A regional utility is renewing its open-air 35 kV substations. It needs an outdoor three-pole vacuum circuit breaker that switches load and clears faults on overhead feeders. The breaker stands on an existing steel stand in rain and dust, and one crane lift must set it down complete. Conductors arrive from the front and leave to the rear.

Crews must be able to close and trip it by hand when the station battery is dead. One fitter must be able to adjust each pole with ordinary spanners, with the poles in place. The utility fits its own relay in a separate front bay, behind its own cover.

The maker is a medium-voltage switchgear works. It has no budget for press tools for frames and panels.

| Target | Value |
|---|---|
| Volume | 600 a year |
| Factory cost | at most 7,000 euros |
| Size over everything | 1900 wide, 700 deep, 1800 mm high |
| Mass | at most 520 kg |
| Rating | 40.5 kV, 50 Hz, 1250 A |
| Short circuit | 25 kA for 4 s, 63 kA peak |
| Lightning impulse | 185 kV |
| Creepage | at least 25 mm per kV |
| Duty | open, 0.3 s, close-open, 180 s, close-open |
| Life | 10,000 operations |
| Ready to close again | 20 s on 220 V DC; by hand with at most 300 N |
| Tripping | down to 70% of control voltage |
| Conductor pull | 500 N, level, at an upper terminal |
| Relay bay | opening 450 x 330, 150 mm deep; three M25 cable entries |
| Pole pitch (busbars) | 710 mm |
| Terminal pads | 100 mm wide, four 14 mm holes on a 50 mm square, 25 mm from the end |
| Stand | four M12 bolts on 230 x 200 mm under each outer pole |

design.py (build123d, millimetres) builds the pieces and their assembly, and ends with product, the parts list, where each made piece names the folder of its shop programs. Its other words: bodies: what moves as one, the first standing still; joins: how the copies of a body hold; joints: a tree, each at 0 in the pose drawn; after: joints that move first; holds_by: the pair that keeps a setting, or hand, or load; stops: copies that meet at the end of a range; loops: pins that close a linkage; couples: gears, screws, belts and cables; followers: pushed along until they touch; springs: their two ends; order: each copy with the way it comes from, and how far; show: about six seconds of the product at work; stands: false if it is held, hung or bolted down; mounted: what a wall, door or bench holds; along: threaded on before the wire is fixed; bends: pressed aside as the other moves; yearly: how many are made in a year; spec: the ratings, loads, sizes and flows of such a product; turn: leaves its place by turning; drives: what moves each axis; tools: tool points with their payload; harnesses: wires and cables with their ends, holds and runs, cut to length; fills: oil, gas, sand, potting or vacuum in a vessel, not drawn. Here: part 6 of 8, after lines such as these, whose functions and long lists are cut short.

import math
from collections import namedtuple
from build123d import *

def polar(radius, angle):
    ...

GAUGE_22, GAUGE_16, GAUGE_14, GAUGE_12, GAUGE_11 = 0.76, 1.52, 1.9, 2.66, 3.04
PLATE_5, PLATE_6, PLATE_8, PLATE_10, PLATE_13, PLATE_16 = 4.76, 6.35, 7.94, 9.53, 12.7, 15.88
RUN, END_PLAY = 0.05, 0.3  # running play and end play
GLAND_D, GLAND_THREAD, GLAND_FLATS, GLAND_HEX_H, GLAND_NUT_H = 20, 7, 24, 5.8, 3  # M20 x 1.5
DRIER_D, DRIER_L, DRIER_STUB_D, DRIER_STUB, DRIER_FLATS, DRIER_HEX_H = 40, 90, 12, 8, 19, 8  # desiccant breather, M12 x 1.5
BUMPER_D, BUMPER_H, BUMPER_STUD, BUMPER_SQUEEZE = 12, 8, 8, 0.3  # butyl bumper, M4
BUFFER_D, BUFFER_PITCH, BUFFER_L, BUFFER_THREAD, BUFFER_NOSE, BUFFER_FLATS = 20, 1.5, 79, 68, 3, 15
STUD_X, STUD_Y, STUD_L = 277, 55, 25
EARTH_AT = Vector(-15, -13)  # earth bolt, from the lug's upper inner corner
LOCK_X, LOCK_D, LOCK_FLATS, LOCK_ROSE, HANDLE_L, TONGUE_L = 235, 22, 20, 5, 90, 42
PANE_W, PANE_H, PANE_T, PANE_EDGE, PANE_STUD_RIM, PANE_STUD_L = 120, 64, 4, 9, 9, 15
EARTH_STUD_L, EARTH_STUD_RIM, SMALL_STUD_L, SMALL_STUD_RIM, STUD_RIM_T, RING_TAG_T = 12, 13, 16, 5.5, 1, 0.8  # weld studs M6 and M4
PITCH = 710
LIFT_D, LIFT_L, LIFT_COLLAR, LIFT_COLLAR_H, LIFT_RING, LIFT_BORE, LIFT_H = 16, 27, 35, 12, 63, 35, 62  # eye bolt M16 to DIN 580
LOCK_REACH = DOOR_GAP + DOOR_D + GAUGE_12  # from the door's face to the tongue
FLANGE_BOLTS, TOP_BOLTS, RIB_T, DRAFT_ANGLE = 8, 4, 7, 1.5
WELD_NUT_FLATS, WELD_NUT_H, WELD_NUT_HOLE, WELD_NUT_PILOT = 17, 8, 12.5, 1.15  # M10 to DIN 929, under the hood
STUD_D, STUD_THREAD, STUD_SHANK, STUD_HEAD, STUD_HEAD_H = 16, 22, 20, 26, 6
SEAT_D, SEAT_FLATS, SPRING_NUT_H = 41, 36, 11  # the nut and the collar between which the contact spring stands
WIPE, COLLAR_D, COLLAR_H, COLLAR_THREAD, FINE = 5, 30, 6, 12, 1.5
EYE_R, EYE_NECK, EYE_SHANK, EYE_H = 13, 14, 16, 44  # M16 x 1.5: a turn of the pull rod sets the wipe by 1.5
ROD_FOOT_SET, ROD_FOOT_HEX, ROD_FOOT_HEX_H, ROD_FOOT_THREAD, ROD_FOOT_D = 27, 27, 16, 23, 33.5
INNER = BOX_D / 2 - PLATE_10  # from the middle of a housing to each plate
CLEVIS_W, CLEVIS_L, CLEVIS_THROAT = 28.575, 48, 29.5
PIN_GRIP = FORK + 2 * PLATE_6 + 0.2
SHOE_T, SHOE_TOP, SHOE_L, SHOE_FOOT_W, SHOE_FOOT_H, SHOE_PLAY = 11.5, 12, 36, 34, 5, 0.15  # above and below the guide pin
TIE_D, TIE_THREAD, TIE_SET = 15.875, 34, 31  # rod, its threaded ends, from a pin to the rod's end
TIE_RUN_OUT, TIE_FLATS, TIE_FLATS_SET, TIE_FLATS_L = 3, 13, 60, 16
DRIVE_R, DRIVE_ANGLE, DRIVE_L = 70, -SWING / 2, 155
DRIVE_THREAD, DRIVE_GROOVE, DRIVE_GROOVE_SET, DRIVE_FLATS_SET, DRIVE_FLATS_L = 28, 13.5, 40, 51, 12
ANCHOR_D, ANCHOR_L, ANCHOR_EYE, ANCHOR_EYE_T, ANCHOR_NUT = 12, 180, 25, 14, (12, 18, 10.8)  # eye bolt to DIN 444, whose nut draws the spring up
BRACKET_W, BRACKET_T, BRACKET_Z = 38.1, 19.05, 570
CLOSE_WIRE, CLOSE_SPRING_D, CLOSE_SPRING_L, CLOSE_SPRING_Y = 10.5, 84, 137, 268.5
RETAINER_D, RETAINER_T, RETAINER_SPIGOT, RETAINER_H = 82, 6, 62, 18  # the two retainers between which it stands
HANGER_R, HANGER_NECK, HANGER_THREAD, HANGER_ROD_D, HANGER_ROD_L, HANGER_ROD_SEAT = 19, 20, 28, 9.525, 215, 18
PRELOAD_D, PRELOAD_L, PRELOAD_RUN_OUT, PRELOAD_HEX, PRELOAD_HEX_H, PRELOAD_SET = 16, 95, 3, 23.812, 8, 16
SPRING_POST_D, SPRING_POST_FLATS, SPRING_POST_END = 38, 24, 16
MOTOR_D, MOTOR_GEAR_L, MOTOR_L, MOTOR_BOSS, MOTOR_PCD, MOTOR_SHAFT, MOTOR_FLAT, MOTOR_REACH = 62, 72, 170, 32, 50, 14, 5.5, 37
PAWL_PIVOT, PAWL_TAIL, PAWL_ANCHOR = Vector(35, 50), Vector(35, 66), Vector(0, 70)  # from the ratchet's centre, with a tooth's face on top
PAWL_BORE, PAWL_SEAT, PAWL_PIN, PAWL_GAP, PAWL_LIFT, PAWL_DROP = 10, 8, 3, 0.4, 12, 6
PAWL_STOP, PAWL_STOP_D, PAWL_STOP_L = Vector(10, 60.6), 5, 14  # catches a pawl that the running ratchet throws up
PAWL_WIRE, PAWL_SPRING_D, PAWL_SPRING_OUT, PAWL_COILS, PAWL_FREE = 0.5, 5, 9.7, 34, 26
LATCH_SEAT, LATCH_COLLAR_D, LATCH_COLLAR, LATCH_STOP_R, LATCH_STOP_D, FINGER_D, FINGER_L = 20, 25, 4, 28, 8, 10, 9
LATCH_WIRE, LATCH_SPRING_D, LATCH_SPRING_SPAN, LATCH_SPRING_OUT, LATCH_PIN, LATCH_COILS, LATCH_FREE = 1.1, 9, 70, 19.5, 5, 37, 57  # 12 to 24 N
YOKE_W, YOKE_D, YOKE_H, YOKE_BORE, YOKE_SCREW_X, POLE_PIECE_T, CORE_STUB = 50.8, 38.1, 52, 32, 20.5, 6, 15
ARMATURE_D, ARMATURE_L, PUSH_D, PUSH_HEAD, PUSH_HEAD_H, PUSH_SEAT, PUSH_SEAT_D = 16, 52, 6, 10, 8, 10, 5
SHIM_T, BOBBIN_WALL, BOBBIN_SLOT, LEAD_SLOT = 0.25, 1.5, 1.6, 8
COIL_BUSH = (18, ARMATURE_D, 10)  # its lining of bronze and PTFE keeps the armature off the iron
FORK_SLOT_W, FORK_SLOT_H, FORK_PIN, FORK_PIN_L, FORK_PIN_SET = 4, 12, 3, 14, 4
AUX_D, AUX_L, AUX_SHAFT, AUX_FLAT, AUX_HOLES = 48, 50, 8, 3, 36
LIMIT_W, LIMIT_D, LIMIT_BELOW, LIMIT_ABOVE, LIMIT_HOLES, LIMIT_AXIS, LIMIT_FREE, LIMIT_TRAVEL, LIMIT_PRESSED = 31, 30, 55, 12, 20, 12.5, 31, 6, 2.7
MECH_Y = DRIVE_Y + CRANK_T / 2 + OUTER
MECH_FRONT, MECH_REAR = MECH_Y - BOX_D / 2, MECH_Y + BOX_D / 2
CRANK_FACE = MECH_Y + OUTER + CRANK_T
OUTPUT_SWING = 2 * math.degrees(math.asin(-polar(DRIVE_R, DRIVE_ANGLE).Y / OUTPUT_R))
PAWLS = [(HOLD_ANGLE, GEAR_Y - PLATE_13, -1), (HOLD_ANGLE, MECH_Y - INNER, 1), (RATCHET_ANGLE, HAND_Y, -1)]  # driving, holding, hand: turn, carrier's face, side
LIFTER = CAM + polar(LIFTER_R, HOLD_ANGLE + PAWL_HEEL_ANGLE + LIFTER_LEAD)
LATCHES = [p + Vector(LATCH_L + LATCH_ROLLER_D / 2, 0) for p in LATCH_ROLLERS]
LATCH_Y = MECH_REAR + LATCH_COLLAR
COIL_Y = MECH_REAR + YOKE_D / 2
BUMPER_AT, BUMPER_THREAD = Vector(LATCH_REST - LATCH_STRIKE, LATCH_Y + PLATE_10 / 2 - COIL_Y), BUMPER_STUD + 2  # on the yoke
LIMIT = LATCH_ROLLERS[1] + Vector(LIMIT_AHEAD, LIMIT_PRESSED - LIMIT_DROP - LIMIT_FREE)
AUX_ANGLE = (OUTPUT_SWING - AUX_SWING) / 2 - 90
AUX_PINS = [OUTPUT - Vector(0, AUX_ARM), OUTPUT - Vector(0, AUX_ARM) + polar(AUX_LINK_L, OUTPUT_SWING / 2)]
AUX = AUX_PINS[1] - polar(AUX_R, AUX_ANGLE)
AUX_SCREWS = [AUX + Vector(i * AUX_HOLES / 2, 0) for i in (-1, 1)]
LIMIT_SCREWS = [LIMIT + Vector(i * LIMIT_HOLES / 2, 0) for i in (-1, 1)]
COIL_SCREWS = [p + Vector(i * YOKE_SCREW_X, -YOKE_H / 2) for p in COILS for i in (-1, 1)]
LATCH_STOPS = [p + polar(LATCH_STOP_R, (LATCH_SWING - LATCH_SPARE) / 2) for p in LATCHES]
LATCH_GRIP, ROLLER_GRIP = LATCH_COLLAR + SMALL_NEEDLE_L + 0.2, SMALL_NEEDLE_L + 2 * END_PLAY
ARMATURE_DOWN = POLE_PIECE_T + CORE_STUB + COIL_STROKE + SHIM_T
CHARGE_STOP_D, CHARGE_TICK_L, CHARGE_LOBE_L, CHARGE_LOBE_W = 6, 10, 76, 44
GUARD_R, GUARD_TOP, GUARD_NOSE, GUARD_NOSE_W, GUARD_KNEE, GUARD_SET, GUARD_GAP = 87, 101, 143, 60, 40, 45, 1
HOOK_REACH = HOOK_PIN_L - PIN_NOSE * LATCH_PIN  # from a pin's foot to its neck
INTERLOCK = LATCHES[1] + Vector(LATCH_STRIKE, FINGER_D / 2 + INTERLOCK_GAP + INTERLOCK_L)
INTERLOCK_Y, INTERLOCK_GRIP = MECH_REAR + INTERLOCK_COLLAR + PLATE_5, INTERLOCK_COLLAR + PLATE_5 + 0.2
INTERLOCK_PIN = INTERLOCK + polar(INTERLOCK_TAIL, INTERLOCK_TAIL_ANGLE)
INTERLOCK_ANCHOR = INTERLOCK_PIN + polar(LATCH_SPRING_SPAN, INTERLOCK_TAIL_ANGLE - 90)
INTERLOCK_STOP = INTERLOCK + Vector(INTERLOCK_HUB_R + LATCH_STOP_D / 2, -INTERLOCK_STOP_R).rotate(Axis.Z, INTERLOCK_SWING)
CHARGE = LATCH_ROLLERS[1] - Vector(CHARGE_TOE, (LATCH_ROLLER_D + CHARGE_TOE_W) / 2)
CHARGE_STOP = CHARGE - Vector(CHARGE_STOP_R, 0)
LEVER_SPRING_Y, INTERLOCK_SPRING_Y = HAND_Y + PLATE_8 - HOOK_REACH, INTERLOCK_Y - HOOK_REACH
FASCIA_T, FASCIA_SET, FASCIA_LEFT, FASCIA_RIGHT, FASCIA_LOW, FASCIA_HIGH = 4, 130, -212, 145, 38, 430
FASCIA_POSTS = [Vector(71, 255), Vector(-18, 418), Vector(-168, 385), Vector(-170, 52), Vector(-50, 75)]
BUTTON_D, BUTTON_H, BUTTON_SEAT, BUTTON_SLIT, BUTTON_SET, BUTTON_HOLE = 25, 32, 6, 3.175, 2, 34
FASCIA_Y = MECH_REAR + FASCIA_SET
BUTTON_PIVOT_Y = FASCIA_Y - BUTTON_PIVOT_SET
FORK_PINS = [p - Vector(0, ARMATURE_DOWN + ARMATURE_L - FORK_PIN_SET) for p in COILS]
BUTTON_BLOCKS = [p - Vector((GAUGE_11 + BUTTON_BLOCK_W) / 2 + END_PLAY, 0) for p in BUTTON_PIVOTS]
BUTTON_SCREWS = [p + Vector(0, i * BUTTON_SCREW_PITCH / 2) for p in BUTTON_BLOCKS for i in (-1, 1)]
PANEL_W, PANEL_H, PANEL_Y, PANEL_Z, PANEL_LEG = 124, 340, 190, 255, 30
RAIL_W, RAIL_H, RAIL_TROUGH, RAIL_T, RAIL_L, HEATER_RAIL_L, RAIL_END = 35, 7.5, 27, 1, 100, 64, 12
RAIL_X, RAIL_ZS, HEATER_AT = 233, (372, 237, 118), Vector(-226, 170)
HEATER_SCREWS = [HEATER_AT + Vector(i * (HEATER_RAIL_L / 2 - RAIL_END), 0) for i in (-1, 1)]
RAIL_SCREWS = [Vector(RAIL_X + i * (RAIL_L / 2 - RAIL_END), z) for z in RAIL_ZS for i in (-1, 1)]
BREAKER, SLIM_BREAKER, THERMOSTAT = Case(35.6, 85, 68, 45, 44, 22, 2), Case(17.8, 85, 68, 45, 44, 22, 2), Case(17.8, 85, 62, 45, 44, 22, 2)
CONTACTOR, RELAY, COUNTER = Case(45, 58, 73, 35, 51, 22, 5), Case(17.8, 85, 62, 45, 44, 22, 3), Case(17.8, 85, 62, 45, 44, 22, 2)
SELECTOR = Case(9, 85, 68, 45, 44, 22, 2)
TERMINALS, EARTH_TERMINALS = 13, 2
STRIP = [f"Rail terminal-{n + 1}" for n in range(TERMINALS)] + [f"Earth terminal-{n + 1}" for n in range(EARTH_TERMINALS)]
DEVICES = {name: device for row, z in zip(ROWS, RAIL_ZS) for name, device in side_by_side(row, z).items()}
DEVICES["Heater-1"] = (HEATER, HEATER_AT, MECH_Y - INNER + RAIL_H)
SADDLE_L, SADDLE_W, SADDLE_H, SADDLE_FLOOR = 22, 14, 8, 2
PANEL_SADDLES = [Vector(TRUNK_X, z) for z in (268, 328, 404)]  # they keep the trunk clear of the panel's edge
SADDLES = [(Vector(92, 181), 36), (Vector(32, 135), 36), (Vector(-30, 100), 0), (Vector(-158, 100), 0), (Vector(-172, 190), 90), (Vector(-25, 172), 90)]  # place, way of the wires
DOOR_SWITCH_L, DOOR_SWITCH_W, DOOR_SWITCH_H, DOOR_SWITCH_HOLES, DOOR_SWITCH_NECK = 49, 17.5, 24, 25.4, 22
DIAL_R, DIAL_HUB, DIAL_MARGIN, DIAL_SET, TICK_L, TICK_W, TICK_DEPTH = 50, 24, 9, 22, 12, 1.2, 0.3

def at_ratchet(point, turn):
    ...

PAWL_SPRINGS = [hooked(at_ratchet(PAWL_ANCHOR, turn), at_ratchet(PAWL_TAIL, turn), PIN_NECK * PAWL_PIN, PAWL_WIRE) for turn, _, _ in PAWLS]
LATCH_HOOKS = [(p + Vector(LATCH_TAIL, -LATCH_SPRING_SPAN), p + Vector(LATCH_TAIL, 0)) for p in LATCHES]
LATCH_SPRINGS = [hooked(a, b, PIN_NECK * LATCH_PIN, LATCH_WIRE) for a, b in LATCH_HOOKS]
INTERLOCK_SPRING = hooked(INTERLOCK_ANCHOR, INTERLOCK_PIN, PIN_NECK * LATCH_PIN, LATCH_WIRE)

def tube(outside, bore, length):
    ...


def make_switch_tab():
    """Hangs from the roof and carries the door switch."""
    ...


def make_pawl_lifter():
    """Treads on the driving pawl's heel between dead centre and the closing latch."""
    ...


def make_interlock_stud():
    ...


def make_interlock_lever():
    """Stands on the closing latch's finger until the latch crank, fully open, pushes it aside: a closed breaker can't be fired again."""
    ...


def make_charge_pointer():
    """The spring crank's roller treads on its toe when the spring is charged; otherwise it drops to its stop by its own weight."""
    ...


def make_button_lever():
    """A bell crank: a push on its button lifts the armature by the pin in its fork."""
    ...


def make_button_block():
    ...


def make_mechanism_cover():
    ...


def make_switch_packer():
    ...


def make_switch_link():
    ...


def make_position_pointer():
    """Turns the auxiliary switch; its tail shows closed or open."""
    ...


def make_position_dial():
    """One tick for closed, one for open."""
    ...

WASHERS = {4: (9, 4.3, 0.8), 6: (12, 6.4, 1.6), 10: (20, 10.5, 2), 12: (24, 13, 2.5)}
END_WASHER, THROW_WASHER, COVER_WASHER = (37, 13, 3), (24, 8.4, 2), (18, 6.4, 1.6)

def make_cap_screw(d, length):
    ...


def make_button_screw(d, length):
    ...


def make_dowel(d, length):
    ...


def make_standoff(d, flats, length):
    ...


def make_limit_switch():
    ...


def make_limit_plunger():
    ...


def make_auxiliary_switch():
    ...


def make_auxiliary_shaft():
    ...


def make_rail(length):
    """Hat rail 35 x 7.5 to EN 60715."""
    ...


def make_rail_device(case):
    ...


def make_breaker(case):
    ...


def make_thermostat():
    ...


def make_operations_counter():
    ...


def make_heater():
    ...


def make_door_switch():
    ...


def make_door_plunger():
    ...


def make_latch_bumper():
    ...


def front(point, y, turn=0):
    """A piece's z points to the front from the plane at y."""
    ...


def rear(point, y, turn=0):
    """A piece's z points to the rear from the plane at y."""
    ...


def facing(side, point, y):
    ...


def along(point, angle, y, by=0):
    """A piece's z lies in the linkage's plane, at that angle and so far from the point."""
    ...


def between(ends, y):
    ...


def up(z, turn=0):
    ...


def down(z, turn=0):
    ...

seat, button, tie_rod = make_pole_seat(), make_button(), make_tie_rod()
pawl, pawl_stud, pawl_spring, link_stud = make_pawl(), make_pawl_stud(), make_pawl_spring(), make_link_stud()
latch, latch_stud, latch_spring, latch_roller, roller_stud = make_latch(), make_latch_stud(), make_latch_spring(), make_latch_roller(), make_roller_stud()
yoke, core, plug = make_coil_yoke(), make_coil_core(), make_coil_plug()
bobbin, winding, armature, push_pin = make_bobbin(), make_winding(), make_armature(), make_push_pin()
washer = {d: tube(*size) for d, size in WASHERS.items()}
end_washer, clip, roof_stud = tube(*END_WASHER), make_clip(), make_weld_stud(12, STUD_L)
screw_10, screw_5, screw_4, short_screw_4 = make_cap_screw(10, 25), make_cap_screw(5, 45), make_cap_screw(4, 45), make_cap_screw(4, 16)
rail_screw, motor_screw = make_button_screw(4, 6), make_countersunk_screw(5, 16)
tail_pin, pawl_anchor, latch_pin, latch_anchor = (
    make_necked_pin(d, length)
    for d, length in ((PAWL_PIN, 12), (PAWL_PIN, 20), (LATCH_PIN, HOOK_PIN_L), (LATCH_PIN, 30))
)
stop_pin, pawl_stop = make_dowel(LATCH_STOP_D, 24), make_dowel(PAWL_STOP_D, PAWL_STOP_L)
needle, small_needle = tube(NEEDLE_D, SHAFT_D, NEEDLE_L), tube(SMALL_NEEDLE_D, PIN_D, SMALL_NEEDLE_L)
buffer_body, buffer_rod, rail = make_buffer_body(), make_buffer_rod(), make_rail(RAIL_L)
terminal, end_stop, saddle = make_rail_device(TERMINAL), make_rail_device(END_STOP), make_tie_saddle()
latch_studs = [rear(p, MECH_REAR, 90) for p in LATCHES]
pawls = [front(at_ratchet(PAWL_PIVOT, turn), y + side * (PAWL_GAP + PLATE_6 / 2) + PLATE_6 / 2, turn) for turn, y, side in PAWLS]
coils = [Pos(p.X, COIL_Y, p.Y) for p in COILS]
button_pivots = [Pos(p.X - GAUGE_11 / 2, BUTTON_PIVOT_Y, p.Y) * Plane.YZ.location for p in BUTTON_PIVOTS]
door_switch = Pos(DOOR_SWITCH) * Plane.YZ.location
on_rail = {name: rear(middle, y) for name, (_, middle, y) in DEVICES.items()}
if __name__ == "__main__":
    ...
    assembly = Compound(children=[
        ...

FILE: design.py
        *[place * pawl for place in pawls[1:]],  # Pawl
        front(LIFTER, MECH_FRONT) * make_pawl_lifter(),  # Pawl lifter-1
        *[facing(side, at_ratchet(PAWL_PIVOT, turn), y) * pawl_stud for turn, y, side in PAWLS],  # Pawl stud
        *[facing(side, at_ratchet(PAWL_TAIL, turn), y + side * PAWL_GAP) * tail_pin for turn, y, side in PAWLS],  # Pawl pin
        *[facing(side, at_ratchet(PAWL_ANCHOR, turn), y + side * (PAWL_GAP - 8)) * pawl_anchor for turn, y, side in PAWLS],  # Pawl anchor
        *[facing(side, at_ratchet(PAWL_STOP, turn), y + side * (PLATE_6 - PAWL_STOP_L)) * pawl_stop for turn, y, side in PAWLS],  # Pawl stop
        *[between(ends, y + side * PAWL_SPRING_OUT) * pawl_spring for ends, (_, y, side) in zip(PAWL_SPRINGS, PAWLS)],  # Pawl spring
        *[front(p, LATCH_Y + PLATE_10) * latch for p in LATCHES],  # Latch
        *[rear(p, LATCH_Y) * small_needle for p in LATCHES],  # Latch bearing
        *[place * latch_stud for place in latch_studs],  # Latch stud
        *[place * up(LATCH_GRIP) * clip for place in latch_studs],  # Latch clip
        *[rear(p, MECH_Y + INNER) * stop_pin for p in LATCH_STOPS],  # Latch stop
        *[rear(p, LATCH_Y) * latch_pin for _, p in LATCH_HOOKS],  # Latch pin
        *[rear(p, LATCH_Y - 10) * latch_anchor for p, _ in LATCH_HOOKS],  # Latch anchor
        *[between(ends, MECH_REAR + LATCH_SPRING_OUT) * latch_spring for ends in LATCH_SPRINGS],  # Latch spring
        rear(INTERLOCK, MECH_REAR) * make_interlock_stud(),  # Interlock stud-1
        front(INTERLOCK, INTERLOCK_Y) * make_interlock_lever(),  # Interlock lever-1
        rear(INTERLOCK, MECH_REAR + INTERLOCK_GRIP, 90) * clip,  # Interlock clip-1
        rear(INTERLOCK_STOP, MECH_Y + INNER) * make_dowel(LATCH_STOP_D, 32),  # Interlock stop-1
        front(INTERLOCK_PIN, INTERLOCK_Y) * latch_pin,  # Interlock pin-1
        rear(INTERLOCK_ANCHOR, INTERLOCK_SPRING_Y - HOOK_REACH) * latch_pin,  # Interlock pin-2
        between(INTERLOCK_SPRING, INTERLOCK_SPRING_Y) * latch_spring,  # Latch spring-3
        front(CHARGE, MECH_REAR + PAWL_GAP + PLATE_6) * make_charge_pointer(),  # Charge pointer-1
        rear(CHARGE, MECH_REAR) * pawl_stud,  # Pawl stud-4
        rear(CHARGE_STOP, MECH_Y + INNER) * make_dowel(CHARGE_STOP_D, 16),  # Pointer stop-1
        *[place * yoke for place in coils],  # Coil yoke
        *[place * Pos(BUMPER_AT) * make_latch_bumper() for place in coils],  # Latch bumper
        *[place * core for place in coils],  # Coil core
        *[place * down(POLE_PIECE_T - YOKE_H) * plug for place in coils],  # Coil plug
        *[place * down(POLE_PIECE_T - YOKE_H) * tube(*COIL_BUSH) for place in coils],  # Coil bush
        *[place * up(-YOKE_H / 2) * bobbin for place in coils],  # Bobbin
        *[place * up(-YOKE_H / 2) * winding for place in coils],  # Winding
        *[place * up(-ARMATURE_DOWN) * armature for place in coils],  # Armature
        *[place * up(-ARMATURE_DOWN) * tube(2 * PUSH_D, PUSH_D + 0.1, SHIM_T) for place in coils],  # Residual shim
        *[place * push_pin for place in coils],  # Push pin
        *[along(p, 0, COIL_Y, -FORK_PIN_L / 2) * make_dowel(FORK_PIN, FORK_PIN_L) for p in FORK_PINS],  # Fork pin
        *[rear(p, MECH_REAR) * make_standoff(6, 10, FASCIA_SET) for p in FASCIA_POSTS],  # Cover standoff
        front(Vector(0, 0), FASCIA_Y + FASCIA_T) * make_mechanism_cover(),  # Mechanism cover-1
        *[rear(p, FASCIA_Y + FASCIA_T) * tube(*COVER_WASHER) for p in FASCIA_POSTS],  # Cover washer
        *[rear(p, FASCIA_Y + FASCIA_T + COVER_WASHER[2]) * make_button_screw(6, 16) for p in FASCIA_POSTS],  # Cover screw
        *[rear(p, FASCIA_Y, 90) * make_button_block() for p in BUTTON_BLOCKS],  # Button block
        *[rear(p, FASCIA_Y + FASCIA_T) * make_button_screw(4, 12) for p in BUTTON_SCREWS],  # Block screw
        *[place * make_button_lever() for place in button_pivots],  # Button lever
        rear(FORK_PINS[0], BUTTON_PIVOT_Y + BUTTON_SET) * button,  # Trip button-1
        rear(FORK_PINS[1], BUTTON_PIVOT_Y + BUTTON_SET) * button,  # Close button-1
        *[rear(p, MECH_REAR + YOKE_D) * screw_5 for p in COIL_SCREWS],  # Coil screw
        rear(LIMIT, MECH_REAR) * make_switch_packer(),  # Switch packer-1
        rear(LIMIT, MECH_REAR + PLATE_8) * make_limit_switch(),  # Limit switch-1
        rear(LIMIT + Vector(0, -LIMIT_PRESSED), MECH_REAR + PLATE_8) * make_limit_plunger(),  # Limit plunger-1
        *[rear(p, MECH_REAR + PLATE_8 + LIMIT_D) * screw_4 for p in LIMIT_SCREWS],  # Limit screw
        rear(AUX, MECH_Y + INNER) * make_auxiliary_switch(),  # Auxiliary switch-1
        rear(AUX, MECH_Y + INNER, AUX_ANGLE) * make_auxiliary_shaft(),  # Auxiliary shaft-1
        *[rear(p, MECH_REAR) * tube(8, 4.3, DIAL_SET) for p in AUX_SCREWS],  # Dial spacer
        front(AUX, MECH_REAR + DIAL_SET + GAUGE_16) * make_position_dial(),  # Position dial-1
        *[rear(p, MECH_REAR + DIAL_SET + GAUGE_16) * make_button_screw(4, 40) for p in AUX_SCREWS],  # Switch screw
        front(AUX, CRANK_FACE, AUX_ANGLE) * make_position_pointer(),  # Position pointer-1
        rear(AUX, CRANK_FACE) * washer[4],  # Pointer washer-1
        rear(AUX, CRANK_FACE + WASHERS[4][2]) * short_screw_4,  # Pointer screw-1
        front(AUX_PINS[0], CRANK_FACE + END_PLAY + GAUGE_11, OUTPUT_SWING / 2) * make_switch_link(),  # Switch link-1
        *[rear(p, CRANK_FACE) * link_stud for p in AUX_PINS],  # Link stud
        *[place * up(-END_PLAY) * link_stud for place in button_pivots],  # Link stud

        *[rear(Vector(RAIL_X, z), PANEL_Y) * rail for z in RAIL_ZS],  # Hat rail
        rear(HEATER_AT, MECH_Y - INNER) * make_rail(HEATER_RAIL_L),  # Heater rail-1
        *[rear(p, PANEL_Y + RAIL_T) * rail_screw for p in RAIL_SCREWS],  # Rail screw
        *[rear(p, MECH_Y - INNER + RAIL_T) * rail_screw for p in HEATER_SCREWS],  # Rail screw
        on_rail["Remote switch-1"] * make_breaker(SELECTOR),  # Remote switch-1
        on_rail["Control breaker-1"] * make_breaker(BREAKER),  # Control breaker-1
        on_rail["Heater breaker-1"] * make_breaker(SLIM_BREAKER),  # Heater breaker-1
        on_rail["Thermostat-1"] * make_thermostat(),  # Thermostat-1
        on_rail["Motor contactor-1"] * make_rail_device(CONTACTOR),  # Motor contactor-1
        on_rail["Antipump relay-1"] * make_rail_device(RELAY),  # Antipump relay-1
        on_rail["Operations counter-1"] * make_operations_counter(),  # Operations counter-1
        *[on_rail[name] * terminal for name in STRIP[:TERMINALS]],  # Rail terminal
        *[on_rail[name] * terminal for name in STRIP[TERMINALS:]],  # Earth terminal
        *[on_rail[name] * end_stop for name in DEVICES if name.startswith("End stop")],  # End stop
        on_rail["Heater-1"] * make_heater(),  # Heater-1
        door_switch * make_switch_tab(),  # Switch tab-1
        door_switch * make_door_switch(),  # Door switch-1
        door_switch * make_door_plunger(),  # Door plunger-1
        *[door_switch * Pos(0, i * DOOR_SWITCH_HOLES / 2) * down(-DOOR_SWITCH_W) * make_cap_screw(4, 25) for i in (-1, 1)],  # Tab screw
        *[rear(p, MECH_REAR, way - 90) * saddle for p, way in SADDLES],  # Tie saddle
        *[rear(p, MECH_REAR + SADDLE_FLOOR) * make_button_screw(4, 8) for p, _ in SADDLES],  # Saddle screw
        *[rear(p, PANEL_Y) * saddle for p in PANEL_SADDLES],  # Panel saddle
        *[rear(p, PANEL_Y + SADDLE_FLOOR) * rail_screw for p in PANEL_SADDLES],  # Panel screw
    ])


# Product

X, Y, Z = [1, 0, 0], [0, 1, 0], [0, 0, 1]
LEFT, FORE, BELOW = [-1, 0, 0], [0, -1, 0], [0, 0, -1]
PHASES, RELEASES, PAWL_NAMES = "ABC", ("trip", "closing"), ("driving pawl", "holding pawl", "hand pawl")
PAWL_CARRIERS = (("gear", "Charging gear-1"), ("frame", "Front plate-1"), ("hand lever", "Hand lever-1"))
SHOE_YS = {"front": -(PIN_GRIP + SHOE_T) / 2, "rear": (PIN_GRIP + SHOE_T) / 2}
PAWL_COPIES, BUTTONS = ("Driving pawl-1", "Pawl-1", "Pawl-2"), ("Trip button-1", "Close button-1")
BUSHED = {"Tie crank-1": [5], "Tie crank-2": [4, 6], "Tie crank-3": [7], "Output crank-1": [8], "Drive crank-1": [9]}
S235, C45, CASE_STEEL, ALLOY, STAINLESS = "mild steel S235", "steel C45", "case-hardening steel 16MnCr5", "alloy steel 42CrMo4", "stainless steel 304L"
DC_LIMIT_SWITCH = "limit switch 31 wide, roller plunger, 1 NC 2 NO with magnetic blow-out, 220 V DC 3 A, with leads"
GREY, ZINC, BLACK = "#8f9ba3 paint", "zinc steel", "blackened steel"


def xyz(point, y):
    return [point.X, y, point.Y]


def copies(name, first, last):
    return [f"{name}-{k}" for k in range(first, last + 1)]


def of(name, index, count):
    """The copies that belong to one pole, rod or release, where each has so many."""
    return copies(name, index * count + 1, (index + 1) * count)


def made(material, finish, *names, folder=None):
    return {name: {"folder": folder or name.lower().replace(" ", "_"), "material": material, "finish": finish} for name in names}


def bought(what, *names, **more):
    return {name: {"bought": what, **more} for name in names}


def thread(male, d, pitch, start, end, at=(0, 0)):
    return {"male": male, "d": d, "pitch": pitch, "from": [*at, start], "to": [*at, end]}


def joined(how, to, *names):
    return [[name, to, how] for name in names]


def locked(into, *screws):
    """Every operation jolts the breaker, so its screws are locked."""
    return joined("glue", into, *screws)  # a medium thread locker, which a spanner undoes


def chained(how, *names):
    return [[a, b, how] for a, b in zip(names, names[1:])]


def put(way, travel, *names):
    return {"put": list(names), "from": way, "travel": travel}


def in_turn(way, travel, *names):
    return [put(way, travel, name) for name in names]


def led(name, *path):
    return {"put": [name], "path": list(path)}


def group(name, first, *steps):
    return {"group": name, "steps": [{"put": [first]}, *steps]}


def hinge(name, on, point, y, **more):
    return {"name": name, "type": "hinge", "on": on, "moves": name, "at": xyz(point, y), "axis": FORE, **more}


def slide(name, at, ends, **more):
    return {"name": name, "type": "slide", "on": "frame", "moves": name, "at": at, "axis": Z, "range": ends, **more}


def spring(copy, fixed, moving, ends, y):
    return {"copy": copy, "from": [fixed, xyz(ends[0], y)], "to": [moving, xyz(ends[1], y)]}


PIECES = {
    **made(
        S235, GREY, "Cabinet shell", "Cabinet roof", "Cabinet floor", "Partition", "Mechanism boss",
        "Door frame", "Control panel", "Earth lug", "Door", "Frame knuckle", "Door knuckle",
    ),
    **made(S235, GREY, "Door rail", "Door stile", "Stay lug", "Stay boss", "Switch tab", "Roof spacer", "Passage curb", "Mechanism skid"),
    **made("stainless steel 304", "stainless steel", "Door stay", "Position dial", "Guide plate"),
    **made("acrylic", "clear", "Door pane"),
    **made("PC", "clear", "Mechanism cover"),
    **made("foam", "black rubber", "Door seal", "Cabinet gasket", "Cover gasket", "Window gasket", "Pane gasket", "Filling ring"),
    **made(S235, GREY, "Beam hood", "Beam floor", "Beam sill", "Beam end", "Window rail", "Window stile", "Cover rail", "Cover stile", "Beam cover", "Window cover"),
    **made(S235, GREY, "Lifting boss", "Housing plate", "Housing side", "Buffer bracket", "Anchor lug", "Earth pad", "Vent block"),
    **made(S235, "#b5a642 paint", "Pole seat A", folder="pole_seat"),
    **made(S235, "#3c9683 paint", "Pole seat B", folder="pole_seat"),
    **made(S235, "#b04a4a paint", "Pole seat C", folder="pole_seat"),
    **made("porcelain", "#2b1517 glaze", "Support porcelain", "Housing porcelain"),
    **made("ductile iron", "#82868a paint", "Support flange"),
    **made("aluminium A356", "#82868a paint", "Housing flange"),  # the main current passes through it, and would heat an iron ring
    **made("cement", "#77797a paint", "Support cement", "Housing cement"),
    **made("aluminium 6061-T6", "aluminium", "Upper terminal", "Lower terminal"),
    **made("aluminium 5052-H32", "aluminium", "Top cap", "Button lever"),
    **made("ceramic Al2O3", "white", "Ceramic"),
    **made("nickel alloy Kovar", "nickel", "Sealing ring"),
    **made(STAINLESS, "stainless steel", "Fixed end plate", "Moving end plate", "Shield ring", "Arc shield", "Edge shield", "Bellows shield", "Contact support"),
    **made("stainless steel 316L", "stainless steel", "Bellows"),
    **made("copper OFHC", "copper", "Fixed stem", "Moving stem", "Contact cup"),
    **made("copper-chromium contact", "copper", "Contact"),
    **made("PA6 cast", "white plastic", "Stem guide", "Bobbin"),
    **made("silicone gel", "light grey rubber", "Silicone filling"),
    **made("rubber EPDM", "black rubber", "Pole boot", "Drive boot"),
    **made("copper ETP", "copper", "Stem clamp"),
    **made("pultruded GRP", "#c8c078 plastic", "Pull rod"),
    **made("silicone HTV", "#9c3428 rubber", "Rod sheath"),
    **made(
        C45, ZINC, "Spring stud", "Spring nut", "Spring collar", "Rod socket", "Rod foot", "Rod eye", "Inner crank", "Tie crank", "Drive crank",
        "Buffer crank", "Output crank", "Latch crank", "Roller cheek", "Toggle link",
    ),
    **made(C45, ZINC, "Clevis", "Left clevis", "Tie rod", "Drive rod", "Indicator pin", "Link stud", "Hand lever", "Interlock lever", "Interlock stud"),
    **made(C45, "#66727c paint", "Indicator crank"),
    **made(C45, BLACK, "Bearing cap", "Charging gear"),
    **made(S235, ZINC, "Link pad", "Long spacer", "Lever spacer", "Cheek spacer", "Short spacer", "Pillar", "Hand grip"),
    **made("structural steel S355", ZINC, "Front plate", "Rear plate"),
    **made(S235, ZINC, "Coil yoke", "Coil core", "Coil plug", "Armature", "Switch packer", "Switch link", "Button block"),
    **made(C45, ZINC, "Spring hanger", "Hanger rod", "Spring retainer", "Preload screw"),
    **made(S235, "red paint", "Position pointer"),
    **made(S235, "yellow paint", "Charge pointer", "Gear guard"),
    **made(CASE_STEEL, "nickel", "Pole shaft", "Mechanism shaft", "Cam shaft", "Link pin", "Guide pin"),
    **made(CASE_STEEL, BLACK, "Roller stud", "Latch stud", "Cam roller", "Latch roller", "Backstop cap"),
    **made(ALLOY, BLACK, "Cam", "Drive ratchet", "Holding ratchet", "Driving pawl", "Pawl", "Latch", "Pinion"),
    **made(ALLOY, ZINC, "Pawl stud", "Pawl lifter", "Spring crank", "Spring post", "Crank post", "Buffer striker"),
    **made("spring steel", "black paint", "Opening spring", "Closing spring"),
    **made("stainless steel 304", "stainless steel", "Pawl spring", "Latch spring", "Lever spring"),
    **made("bronze CuSn12", "bronze", "Gear bush", "Guide shoe"),
    **made("brass C360", "brass", "Push pin", "Stay bush"),
    **made("copper winding", "copper", "Winding"),
    **made("PA6 cast", "red plastic", "Trip button", folder="button"),

    **made("PA6 cast", "green plastic", "Close button", folder="button"),
    **bought("ISO4017 M12x16", "Earth bolt", finish="brass"),
    **bought("ISO4017 M12x25", "End bolt", "Mechanism bolt"),
    **bought("ISO4017 M10x35", "Foot bolt", finish="stainless steel"),
    **bought("ISO4017 M10x25", "Flange bolt", "Top bolt", finish="stainless steel"),
    **bought("ISO4017 M8x35", "Pad bolt"),
    **bought("ISO4017 M8x30", "Link bolt"),
    **bought("ISO4017 M8x16", "Throw bolt"),
    **bought("ISO4017 M6x12", "Cover bolt", "Window bolt", "Tongue bolt"),
    **bought("ISO4762 M10x30", "Stem screw"),
    **bought("ISO4762 M10x25", "Pillar screw", "Grip screw"),
    **bought("ISO4762 M8x40", "Clamp screw"),
    **bought("ISO4762 M8x16", "Backstop screw"),
    **bought("ISO4762 M6x20", "Guide screw", finish="stainless steel"),
    **bought("ISO4762 M5x45", "Coil screw"),
    **bought("ISO4762 M4x45", "Limit screw"),
    **bought("ISO4762 M4x25", "Tab screw"),
    **bought("ISO4762 M4x16", "Pointer screw"),
    **bought("ISO7380 M6x16", "Cover screw"),
    **bought("ISO7380 M6x12", "Stay screw", finish="stainless steel"),
    **bought("ISO7380 M4x40", "Switch screw"),
    **bought("ISO7380 M4x12", "Block screw"),
    **bought("ISO7380 M4x8", "Saddle screw", "Guard screw"),
    **bought("ISO7380 M5x10", "Cap screw", finish="stainless steel"),
    **bought("ISO7380 M4x6", "Rail screw", "Panel screw"),
    **bought("ISO10642 M5x16", "Motor screw"),
    **bought("ISO4026 M6x8", "Pinion screw"),
    **bought(  # its teeth cut through the paint, and bond the beam to the cabinet
        "serrated flange nut M12, class 8, zinc plated, DIN 6923", "Roof nut", material="steel, class 8",
        finish=ZINC, grams=22.3, threads=[thread(False, 12, 1.75, 0, 12)],
    ),
    **bought("ISO4032 M6", "Earth nut"),
    **bought("ISO10511 M4", "Pane nut", "Bottle nut", finish="stainless steel"),
    **bought("ISO4035 M16x1.5", "Wipe nut"),
    **bought("ISO4035 M16", "Preload nut"),
    **bought("ISO4035 M12", "Clevis nut"),
    **bought("thin hexagon nut M12, left-hand thread, DIN 439", "Left nut", material="steel", finish=ZINC, grams=8, threads=[thread(False, 12, 1.75, 0, 6)]),
    **bought("ISO4032 M12", "Anchor nut"),
    **bought(
        "swing bolt M12 x 180 to DIN 444, threaded to the eye, class 8.8", "Anchor bolt", material="steel", finish=ZINC,
        grams=170, threads=[thread(True, ANCHOR_D, 1.75, -ANCHOR_EYE + 5, -ANCHOR_L)],
    ),
    **bought("ISO4035 M20x1.5", "Buffer nut"),
    **bought("ISO7089 M10", "Foot washer", "Flange washer", "Top washer", finish="stainless steel"),
    **bought("conical spring washer DIN 6796 M8, 8.4 x 18 x 2", "Link washer", "Clamp washer", "Backstop washer", material="spring steel", finish=ZINC, grams=3.1),
    **bought("conical spring washer for cap screws M10, 10.5 x 16 x 1.5", "Stem washer", material="spring steel", finish=ZINC, grams=1.3),
    **bought("ISO7089 M6", "Earth washer"),
    **bought("ISO7089 M4", "Pointer washer", "Pane washer", "Bottle washer"),
    **bought("DIN137 M8", "Stay washer", finish="stainless steel"),
    **bought("aluminium spacer 4.3 x 8 x 22", "Dial spacer", material="aluminium", finish="aluminium", grams=2),
    **bought("steel spacer 6.3 x 10 x 3, zinc plated", "Cover spacer", "Window spacer", material="mild steel", finish=ZINC, grams=1.1),
    **bought("steel spacer 4.3 x 10 x 2, zinc plated", "Pane spacer", material="mild steel", finish=ZINC, grams=1),
    **bought("large or penny washer ISO7093 M12, 37 x 3, zinc steel", "End washer", material="mild steel", finish=ZINC, grams=22),
    **bought("large or penny washer ISO7093 M8, 24 x 2, zinc steel", "Throw washer", material="mild steel", finish=ZINC, grams=6.2),
    **bought("large or penny washer ISO7093 M6, 18 x 1.6, zinc steel", "Cover washer", material="mild steel", finish=ZINC, grams=2.8),
    **bought("brass shim washer 6.1 x 12 x 0.25", "Residual shim", material="brass", finish="brass", grams=0.2),
    **bought("DIN6799 9", "Link clip", "Guide clip", "Latch clip", "Interlock clip"),
    **bought("grooved pin with neck for a spring's hook, DIN 1469, 3 x 12", "Pawl pin", material="steel", finish=ZINC, grams=0.6),
    **bought("grooved pin with neck for a spring's hook, DIN 1469, 3 x 20", "Pawl anchor", material="steel", finish=ZINC, grams=1),
    **bought(
        "grooved pin with neck for a spring's hook, DIN 1469, 5 x 20", "Latch pin",
        "Interlock pin", "Lever pin", material="steel", finish=ZINC, grams=2.9,
    ),
    **bought("grooved pin with neck for a spring's hook, DIN 1469, 5 x 30", "Latch anchor", material="steel", finish=ZINC, grams=4.4),
    **bought("ISO2338 6x60", "Hinge pin", finish="stainless steel"),
    **bought("hardened dowel pin 8 m6 x 24, steel, ISO 8734", "Latch stop", material="hardened steel, 60 HRC", finish="steel", grams=9.5),
    **bought("hardened dowel pin 8 m6 x 32, steel, ISO 8734", "Interlock stop", material="hardened steel, 60 HRC", finish="steel", grams=12.6),
    **bought("ISO2338 3x14", "Fork pin"),
    **bought("ISO2338 5x14", "Pawl stop"),
    **bought("ISO2338 6x16", "Pointer stop"),
    **bought("ISO2338 6x18", "Guide dowel", finish="stainless steel"),
    **bought("parallel key DIN6885 A 8 x 7 x 20, steel C45", "Crank key", material=C45, finish="steel", grams=8),
    **bought(
        "butyl rubber bumper 12 x 8 with stud M4 x 8, 70 Shore A, rebound 10%", "Latch bumper", material="butyl rubber",
        finish="black rubber", grams=2.5, threads=[thread(True, 4, 0.7, 0, -BUMPER_STUD)],
    ),
    **bought("worm-drive hose clip 32 to 50 x 9, DIN 3017, stainless", "Boot clip", material="stainless steel 304", finish="stainless steel", grams=18),
    **bought(
        "hexagon standoff M4 x 45, male and female, 7 across", "Guard standoff", material="steel", finish=ZINC, grams=15,
        threads=[thread(True, 4, 0.7, 0, -8), thread(False, 4, 0.7, GUARD_SET, GUARD_SET - 10)],
    ),
    **bought(
        "hexagon standoff M6 x 130, male and female, 10 across", "Cover standoff", material="steel", finish=ZINC, grams=88,
        threads=[thread(True, 6, 1, 0, -12), thread(False, 6, 1, FASCIA_SET, FASCIA_SET - 15)],
    ),
    **bought("ORING 165x4", "Flange seal"),
    **bought("ORING 75x4", "Cap seal"),
    **bought(
        "lifting eye bolt M16 x 27 to DIN 580, for 700 kg", "Eye bolt", material="forged steel C15E",
        finish=ZINC, grams=273, threads=[thread(True, LIFT_D, 2, 0, -LIFT_L)],
    ),
    **bought(
        "hexagon weld nut M10 to DIN 929, unplated", "Weld nut", material=S235, finish=GREY, grams=11,
        threads=[thread(False, 10, 1.5, -WELD_NUT_PILOT, WELD_NUT_H)],
    ),
    **bought(
        "flanged weld stud M4 x 15, flange 9, steel 4.8, copper plated", "Pane stud", material=S235,
        finish="copper", grams=1.8, threads=[thread(True, 4, 0.7, 2, PANE_STUD_L)],
    ),
    **bought(
        "weld stud M4 x 16, ISO 13918 PT, stainless A2", "Bottle stud", material=STAINLESS,
        finish="stainless steel", grams=1.5, threads=[thread(True, 4, 0.7, 2, SMALL_STUD_L)],
    ),
    **bought("weld stud M12 x 25", "Roof stud", material=S235, finish=ZINC, grams=20, threads=[thread(True, 12, 1.75, 2, STUD_L)]),
    **bought(
        "flanged weld stud M6 x 12", "Earth stud", material=S235, finish="copper", grams=3.3,
        threads=[thread(True, 6, 1, STUD_RIM_T + 1, EARTH_STUD_L)],
    ),
    **bought("sealed drawn cup needle bearing HK3020 2RS, 30 x 37 x 20, greased", "Shaft bearing", material="bearing steel 100Cr6", finish=BLACK, grams=39),
    **bought("sprag freewheel insert without rings, 30 x 38 x 11, 220 N m, greased", "Sprag clutch", material="bearing steel 100Cr6", finish="steel", grams=20),
    **bought(
        "full-complement drawn cup needle bearing HN1212, 12 x 18 x 12, 14 kN static", "Roller bearing", "Latch bearing",
        material="bearing steel 100Cr6", finish="steel", grams=11,
    ),
    **bought("sealed drawn cup needle bearing HK2020 2RS, 20 x 26 x 20, greased", "Throw bearing", material="bearing steel 100Cr6", finish="steel", grams=23),
    **bought("hardened inner ring IR 17 x 20 x 20.5", "Throw race", material="bearing steel 100Cr6", finish="steel", grams=14),
    **bought("wrapped plain bush, steel with PTFE lining, 30 x 34 x 10", "Rear post bush", material="steel", finish="tin", grams=15),
    **bought("wrapped plain bush, steel with PTFE lining, 20 x 23 x 10", "Front post bush", material="steel", finish="tin", grams=7.4),
    **bought("wrapped plain bush, steel with PTFE lining, 16 x 18 x 10", "Coil bush", material="steel", finish="tin", grams=3.8),
    **bought("stack of 16 disc springs DIN 2093 B, 40 x 20.4 x 1.5, 42.4 free", "Contact spring", material="spring steel", finish=BLACK, grams=175),
    **bought("wrapped plain bush, steel with PTFE lining, 12 x 14 x 15", "Link bush", material="steel", finish="tin", grams=4.4),
    **bought(
        "desiccant breather 40 x 90, M12 x 1.5 with seal, 70 g of indicating silica gel", "Pole drier", material="PC",
        finish="orange plastic", grams=125, threads=[thread(True, DRIER_STUB_D, FINE, 0, -DRIER_STUB)],
    ),
    **bought("non-evaporable getter strip 30 x 8 x 0.3, ZrVFe on nickel", "Getter", material="nickel", finish="nickel", grams=0.5),
    **bought("laminated copper flexible connector 30 x 8, 0.1 foils, 630 A", "Flexible link", material="copper ETP", finish="copper", grams=375),
    **bought(
        "industrial shock absorber M20 x 1.5, stroke 12.5, 41 N m", "Buffer body", material="steel", finish=BLACK, grams=133,
        threads=[thread(True, BUFFER_D, BUFFER_PITCH, -BUFFER_NOSE, -BUFFER_NOSE - BUFFER_THREAD)],
    ),
    **bought("industrial shock absorber M20 x 1.5, stroke 12.5, 41 N m", "Buffer rod", material="hardened steel", finish="chrome", grams=16.4),
    **bought(
        "planetary gear motor 62 mm, 220 V DC, 70 W, 12 rpm, 35 N m", "Motor case", material="steel", finish="black paint", grams=2500,
        threads=[thread(False, 5, 0.8, 0, -10, tuple(polar(MOTOR_PCD / 2, 45 + 90 * k))[:2]) for k in range(4)],
    ),
    **bought("planetary gear motor 62 mm, 220 V DC, 70 W, 12 rpm, 35 N m", "Motor shaft", material=C45, finish="steel", grams=66),
    **bought(DC_LIMIT_SWITCH, "Limit switch", material="PA6-GF30", finish="red plastic", grams=95),
    **bought(DC_LIMIT_SWITCH, "Limit plunger", material="stainless steel", finish="steel", grams=13),
    **bought(
        "rotary auxiliary switch 4 NO 4 NC, 220 V DC 5 A", "Auxiliary switch", material="PC V0", finish="dark grey plastic",
        grams=130, threads=[thread(False, 4, 0.7, 0, -11, (i * AUX_HOLES / 2, 0)) for i in (-1, 1)],
    ),
    **bought(
        "rotary auxiliary switch 4 NO 4 NC, 220 V DC 5 A", "Auxiliary shaft", material=C45, finish="steel", grams=29,
        threads=[thread(False, 4, 0.7, CRANK_FACE - MECH_Y - INNER - END_PLAY, CRANK_FACE - MECH_Y - INNER - 17)],
    ),
    **bought(
        "brass cable gland M20 x 1.5, cable 7 to 13 mm, IP68", "Cable gland", material="brass",
        finish="nickel", grams=27.6, threads=[thread(True, 20, 1.5, 0, -GLAND_THREAD)],
    ),
    **bought("brass cable gland M20 x 1.5, cable 7 to 13 mm, IP68", "Gland seal", material="rubber", finish="black rubber", grams=1.5),
    **bought("brass cable gland M20 x 1.5, cable 7 to 13 mm, IP68", "Gland dome", material="brass", finish="nickel", grams=18),
    **bought(
        "brass gland locknut M20 x 1.5, 3 thick", "Gland nut", material="brass", finish="nickel",
        grams=3.6, threads=[thread(False, 20, 1.5, 0, GLAND_NUT_H)],
    ),
    **bought(
        "screened breather and drain plug M20 x 1.5", "Breather", material="brass",
        finish="nickel", grams=42, threads=[thread(True, 20, 1.5, 0, -GLAND_THREAD)],
    ),
    **bought(
        "quarter-turn cabinet lock with locking lever handle", "Lock body", material="zinc",
        finish="chrome", grams=52, threads=[thread(True, LOCK_D, 1.5, 0, -16)],
    ),
    **bought(
        "quarter-turn cabinet lock with locking lever handle", "Door handle", material="zinc", finish="chrome",
        grams=200, threads=[thread(False, 6, 1, END_PLAY - GAUGE_11 - LOCK_REACH, 11 - LOCK_REACH)],
    ),
    **bought("panel nut M22 x 1.5", "Lock nut", material=S235, finish=ZINC, grams=10, threads=[thread(False, LOCK_D, 1.5, 0, 5)]),
    **bought("cabinet lock tongue 42, square 8", "Lock tongue", material=S235, finish=ZINC, grams=20),
    **bought("hat rail 35 x 7.5 EN 60715, 100 long", "Hat rail", material="galvanised steel DX51D", finish=ZINC, grams=37),
    **bought("hat rail 35 x 7.5 EN 60715, 64 long", "Heater rail", material="galvanised steel DX51D", finish=ZINC, grams=24),
    **bought("cable tie saddle 22 x 14, for an M4 screw", "Tie saddle", "Panel saddle", material="PA6", finish="white plastic", grams=1.5),
    **bought("door interlock switch, plunger, 1 NO, 250 V 5 A", "Door switch", material="PBT-GF30 V0", finish="black plastic", grams=45),
    **bought("door interlock switch, plunger, 1 NO, 250 V 5 A", "Door plunger", material="stainless steel", finish="steel", grams=8),
    **bought("circuit breaker 1-pole and neutral C2 230 V", "Heater breaker", material="PA6-GF30 V0", finish="white plastic", grams=95),
    **bought("rail toggle switch, local or remote, 9 wide, 1 NO, 250 V 16 A", "Remote switch", material="PA6-GF30 V0", finish="light grey plastic", grams=40),
    **bought("rail impulse counter, 5 digits, coil 220 V DC", "Operations counter", material="PA6-GF30 V0", finish="dark grey plastic", grams=60),
    **bought("rail earth terminal 2.5 mm2", "Earth terminal", material="PA6-GF30 V0", finish="#8fb82a plastic", grams=10),
    **bought("circuit breaker 2-pole C1 250 V DC", "Control breaker", material="PA6-GF30 V0", finish="white plastic", grams=136),
    **bought("contactor 3-pole 9 A, coil 220 V DC", "Motor contactor", material="PA6-GF30 V0", finish="light grey plastic", grams=130),
    **bought("anti-pumping relay 1 changeover 16 A, coil 220 V DC", "Antipump relay", material="PA6-GF30 V0", finish="blue plastic", grams=70),
    **bought("rail thermostat and hygrostat 230 V 5 A", "Thermostat", material="PA6-GF30 V0", finish="light grey plastic", grams=65),
    **bought("screw-clamp terminal for a 35 mm rail, 2.5 mm2, 24 A", "Rail terminal", material="PA6-GF30 V0", finish="light grey plastic", grams=7.3),
    **bought("end stop for a 35 mm rail", "End stop", material="PA6-GF30 V0", finish="dark grey plastic", grams=8),
    **bought("PTC cabinet heater 230 V 50 W with thermal fuse, for a 35 mm rail", "Heater", material="aluminium", finish="aluminium", grams=300),
}
PIECES["Moving stem"]["threads"] = [thread(False, STUD_D, 2, 0, STUD_THREAD + 3)]
PIECES["Spring stud"]["threads"] = [thread(True, STUD_D, 2, -SPRING_NUT_H, STUD_THREAD)]
PIECES["Spring nut"]["threads"] = [thread(False, STUD_D, 2, 0, SPRING_NUT_H)]
PIECES["Rod eye"]["threads"] = [thread(True, EYE_SHANK, FINE, EYE_NECK, EYE_H)]
PIECES["Rod foot"]["threads"] = [thread(False, EYE_SHANK, FINE, 0, ROD_FOOT_THREAD)]
PIECES["Spring collar"]["threads"] = [thread(True, COLLAR_D, FINE, 0, -COLLAR_THREAD)]
PIECES["Rod socket"]["threads"] = [thread(False, COLLAR_D, FINE, 0, -COLLAR_THREAD - FINE)]
PIECES["Spring retainer"]["threads"] = [thread(False, PRELOAD_D, 2, 0, RETAINER_H)]
PIECES["Spring post"]["threads"] = [
    {"male": False, "d": PRELOAD_D, "pitch": 2, **{end: [i * SPRING_POST_FLATS / 2, 0, CLOSE_SPRING_Y - MECH_FRONT] for end, i in (("from", 1), ("to", -1))}},
]
PIECES["Spring hanger"]["threads"] = [thread(True, PRELOAD_D, 2, HANGER_NECK, HANGER_NECK + HANGER_THREAD)]
PIECES["Preload screw"]["threads"] = [thread(True, PRELOAD_D, 2, PRELOAD_RUN_OUT, PRELOAD_L)]
PIECES["Earth lug"]["threads"] = [thread(False, 12, 1.75, 0, PLATE_13, (EARTH_AT.X, EARTH_AT.Y))]
PIECES["Buffer bracket"]["threads"] = [thread(False, BUFFER_D, BUFFER_PITCH, 0, BRACKET_T)]
for clevis_name in ("Clevis", "Left clevis"):
    PIECES[clevis_name]["threads"] = [thread(False, 12, 1.75, CLEVIS_THROAT, CLEVIS_L)]
for rod_name, rod_length, rod_thread in (("Tie rod", PITCH - 2 * TIE_SET, TIE_THREAD), ("Drive rod", DRIVE_L - 2 * TIE_SET, DRIVE_THREAD)):
    PIECES[rod_name]["threads"] = [
        thread(True, 12, 1.75, 0, rod_thread - TIE_RUN_OUT), thread(True, 12, 1.75, rod_length - rod_thread + TIE_RUN_OUT, rod_length),
    ]


def pole_bodies(i):
    n, phase = i + 1, PHASES[i]
    own = (
        ["Buffer crank-1", "Buffer striker-1", "Link bush-5"],
        ["Drive crank-1", "Indicator crank-1", "Indicator pin-1", "Link bush-4", "Link bush-6", "Link bush-9"],
        ["Buffer crank-2", "Buffer striker-2", "Crank post-1", "Link bush-7"],
    )
    return {
        f"shaft {phase}": [f"{name}-{n}" for name in ("Pole shaft", "Inner crank", "Link bush", "Tie crank", "End washer", "End bolt")] + of("Long spacer", i, 2) + own[i],
        f"toggle {phase}": [*of("Toggle link", i, 2), f"Link pin-{n}", f"Link clip-{n}"],
        f"pull rod {phase}": [
            f"{name}-{n}"
            for name in (
                "Pull rod", "Rod sheath", "Rod foot", "Wipe nut", "Rod eye", "Rod socket",
                "Spring collar", "Contact spring", "Guide pin", "Guide clip",
            )
        ] + [f"Link bush-{n + 9}"],
        **{f"{side} shoe {phase}": [shoe] for side, shoe in zip(SHOE_YS, of("Guide shoe", i, 2))},
        f"contact {phase}": [f"{name}-{n}" for name in ("Moving stem", "Bellows shield", "Stem clamp", "Clamp washer", "Clamp screw", "Spring stud", "Spring nut")]
        + [of(name, i, 2)[0] for name in ("Contact cup", "Contact support", "Contact")] + of("Link washer", i, 4)[:2] + of("Link bolt", i, 2),
    }


def rod_ends(i):
    """What is screwed on the two ends of a rod. The drive rod's one lock nut is the one that a spanner reaches."""
    n = i + 1
    return [*([f"Left nut-{n}"] if i < 2 else []), f"Left clevis-{n}"], [f"Clevis nut-{n}", f"Clevis-{n}"]


def rod_body(i, rod):
    left, right = rod_ends(i)
    return [rod, *left, *right, *copies("Link pin", 4 + 2 * i, 5 + 2 * i), *copies("Link clip", 4 + 2 * i, 5 + 2 * i)]


def stacked(i):
    """The copies in an interrupter that come in pairs or fours, each kind from the bottom up."""
    return [of("Sealing ring", i, 4), *[of(name, i, 2) for name in ("Ceramic", "Arc shield", "Edge shield", "Contact cup", "Contact support", "Contact")]]


def pole_joins(i):
    n = i + 1
    rings, ceramics, arc, edge, cups, supports, contacts = stacked(i)
    return [
        *[
            join
            for kind in ("Support", "Housing")
            for grout, casting in zip(of(f"{kind} cement", i, 2), of(f"{kind} flange", i, 2))
            for join in chained("glue", casting, grout, f"{kind} porcelain-{n}")  # cast cement, keyed into grooves of flange and porcelain
        ],
        *chained(
            "braze", edge[0], f"Moving end plate-{n}", rings[0], ceramics[0], rings[1], f"Shield ring-{n}",
            rings[2], ceramics[1], rings[3], f"Fixed end plate-{n}", edge[1],
        ),
        *joined("braze", f"Shield ring-{n}", *arc),
        *chained("braze", f"Fixed end plate-{n}", f"Fixed stem-{n}", cups[1], contacts[1]),
        *chained("braze", f"Bellows shield-{n}", f"Moving stem-{n}", cups[0], contacts[0]),
        *[[support, cup_name, "braze"] for support, cup_name in zip(supports, cups)],
        [f"Bellows-{n}", f"Moving end plate-{n}", "braze"],  # its top is brazed to the bellows shield too, which is on another body
        [f"Getter-{n}", edge[1], "weld"],  # two spots; the brazing heat activates it
        *joined("weld", f"Moving end plate-{n}", *of("Bottle stud", i, 2)),
        [f"Stem clamp-{n}", f"Moving stem-{n}", "clamp"],
        *locked(f"Moving stem-{n}", f"Spring stud-{n}"), *locked(f"Rod socket-{n}", f"Spring collar-{n}"), *locked(f"Stem clamp-{n}", f"Clamp screw-{n}"),
        *locked(f"Lower terminal-{n}", *of("Flange bolt", i, 2 * FLANGE_BOLTS)),
        *locked(f"Upper terminal-{n}", *of("Top bolt", i, TOP_BOLTS), *of("Cap screw", i, 4)),
        *[join for nut, bolt in zip(of("Weld nut", i, FLANGE_BOLTS), of("Foot bolt", i, FLANGE_BOLTS)) for join in locked(nut, bolt)],
        *joined("crimp", f"Pull rod-{n}", f"Rod socket-{n}", f"Rod foot-{n}"),
        [f"Link bush-{n}", f"Inner crank-{n}", "press"], [f"Link bush-{n + 9}", f"Rod eye-{n}", "press"],
        [f"Filling ring-{n}", f"Moving end plate-{n}", "glue"], [f"Vent block-{n}", f"Pole seat {PHASES[i]}-1", "weld"],
        [f"Boot clip-{n}", f"Pole boot-{n}", "clamp"],  # clip and hub ride with the rod foot, which is on another body
        *[
            join
            for k in (2 * i, 2 * i + 1)
            for join in (*locked(f"Guide plate-{k + 1}", *of("Guide screw", k, 2)), *joined("press", f"Guide plate-{k + 1}", *of("Guide dowel", k, 2)))
        ],
        [f"Rod sheath-{n}", f"Pull rod-{n}", "overmould"],
    ]
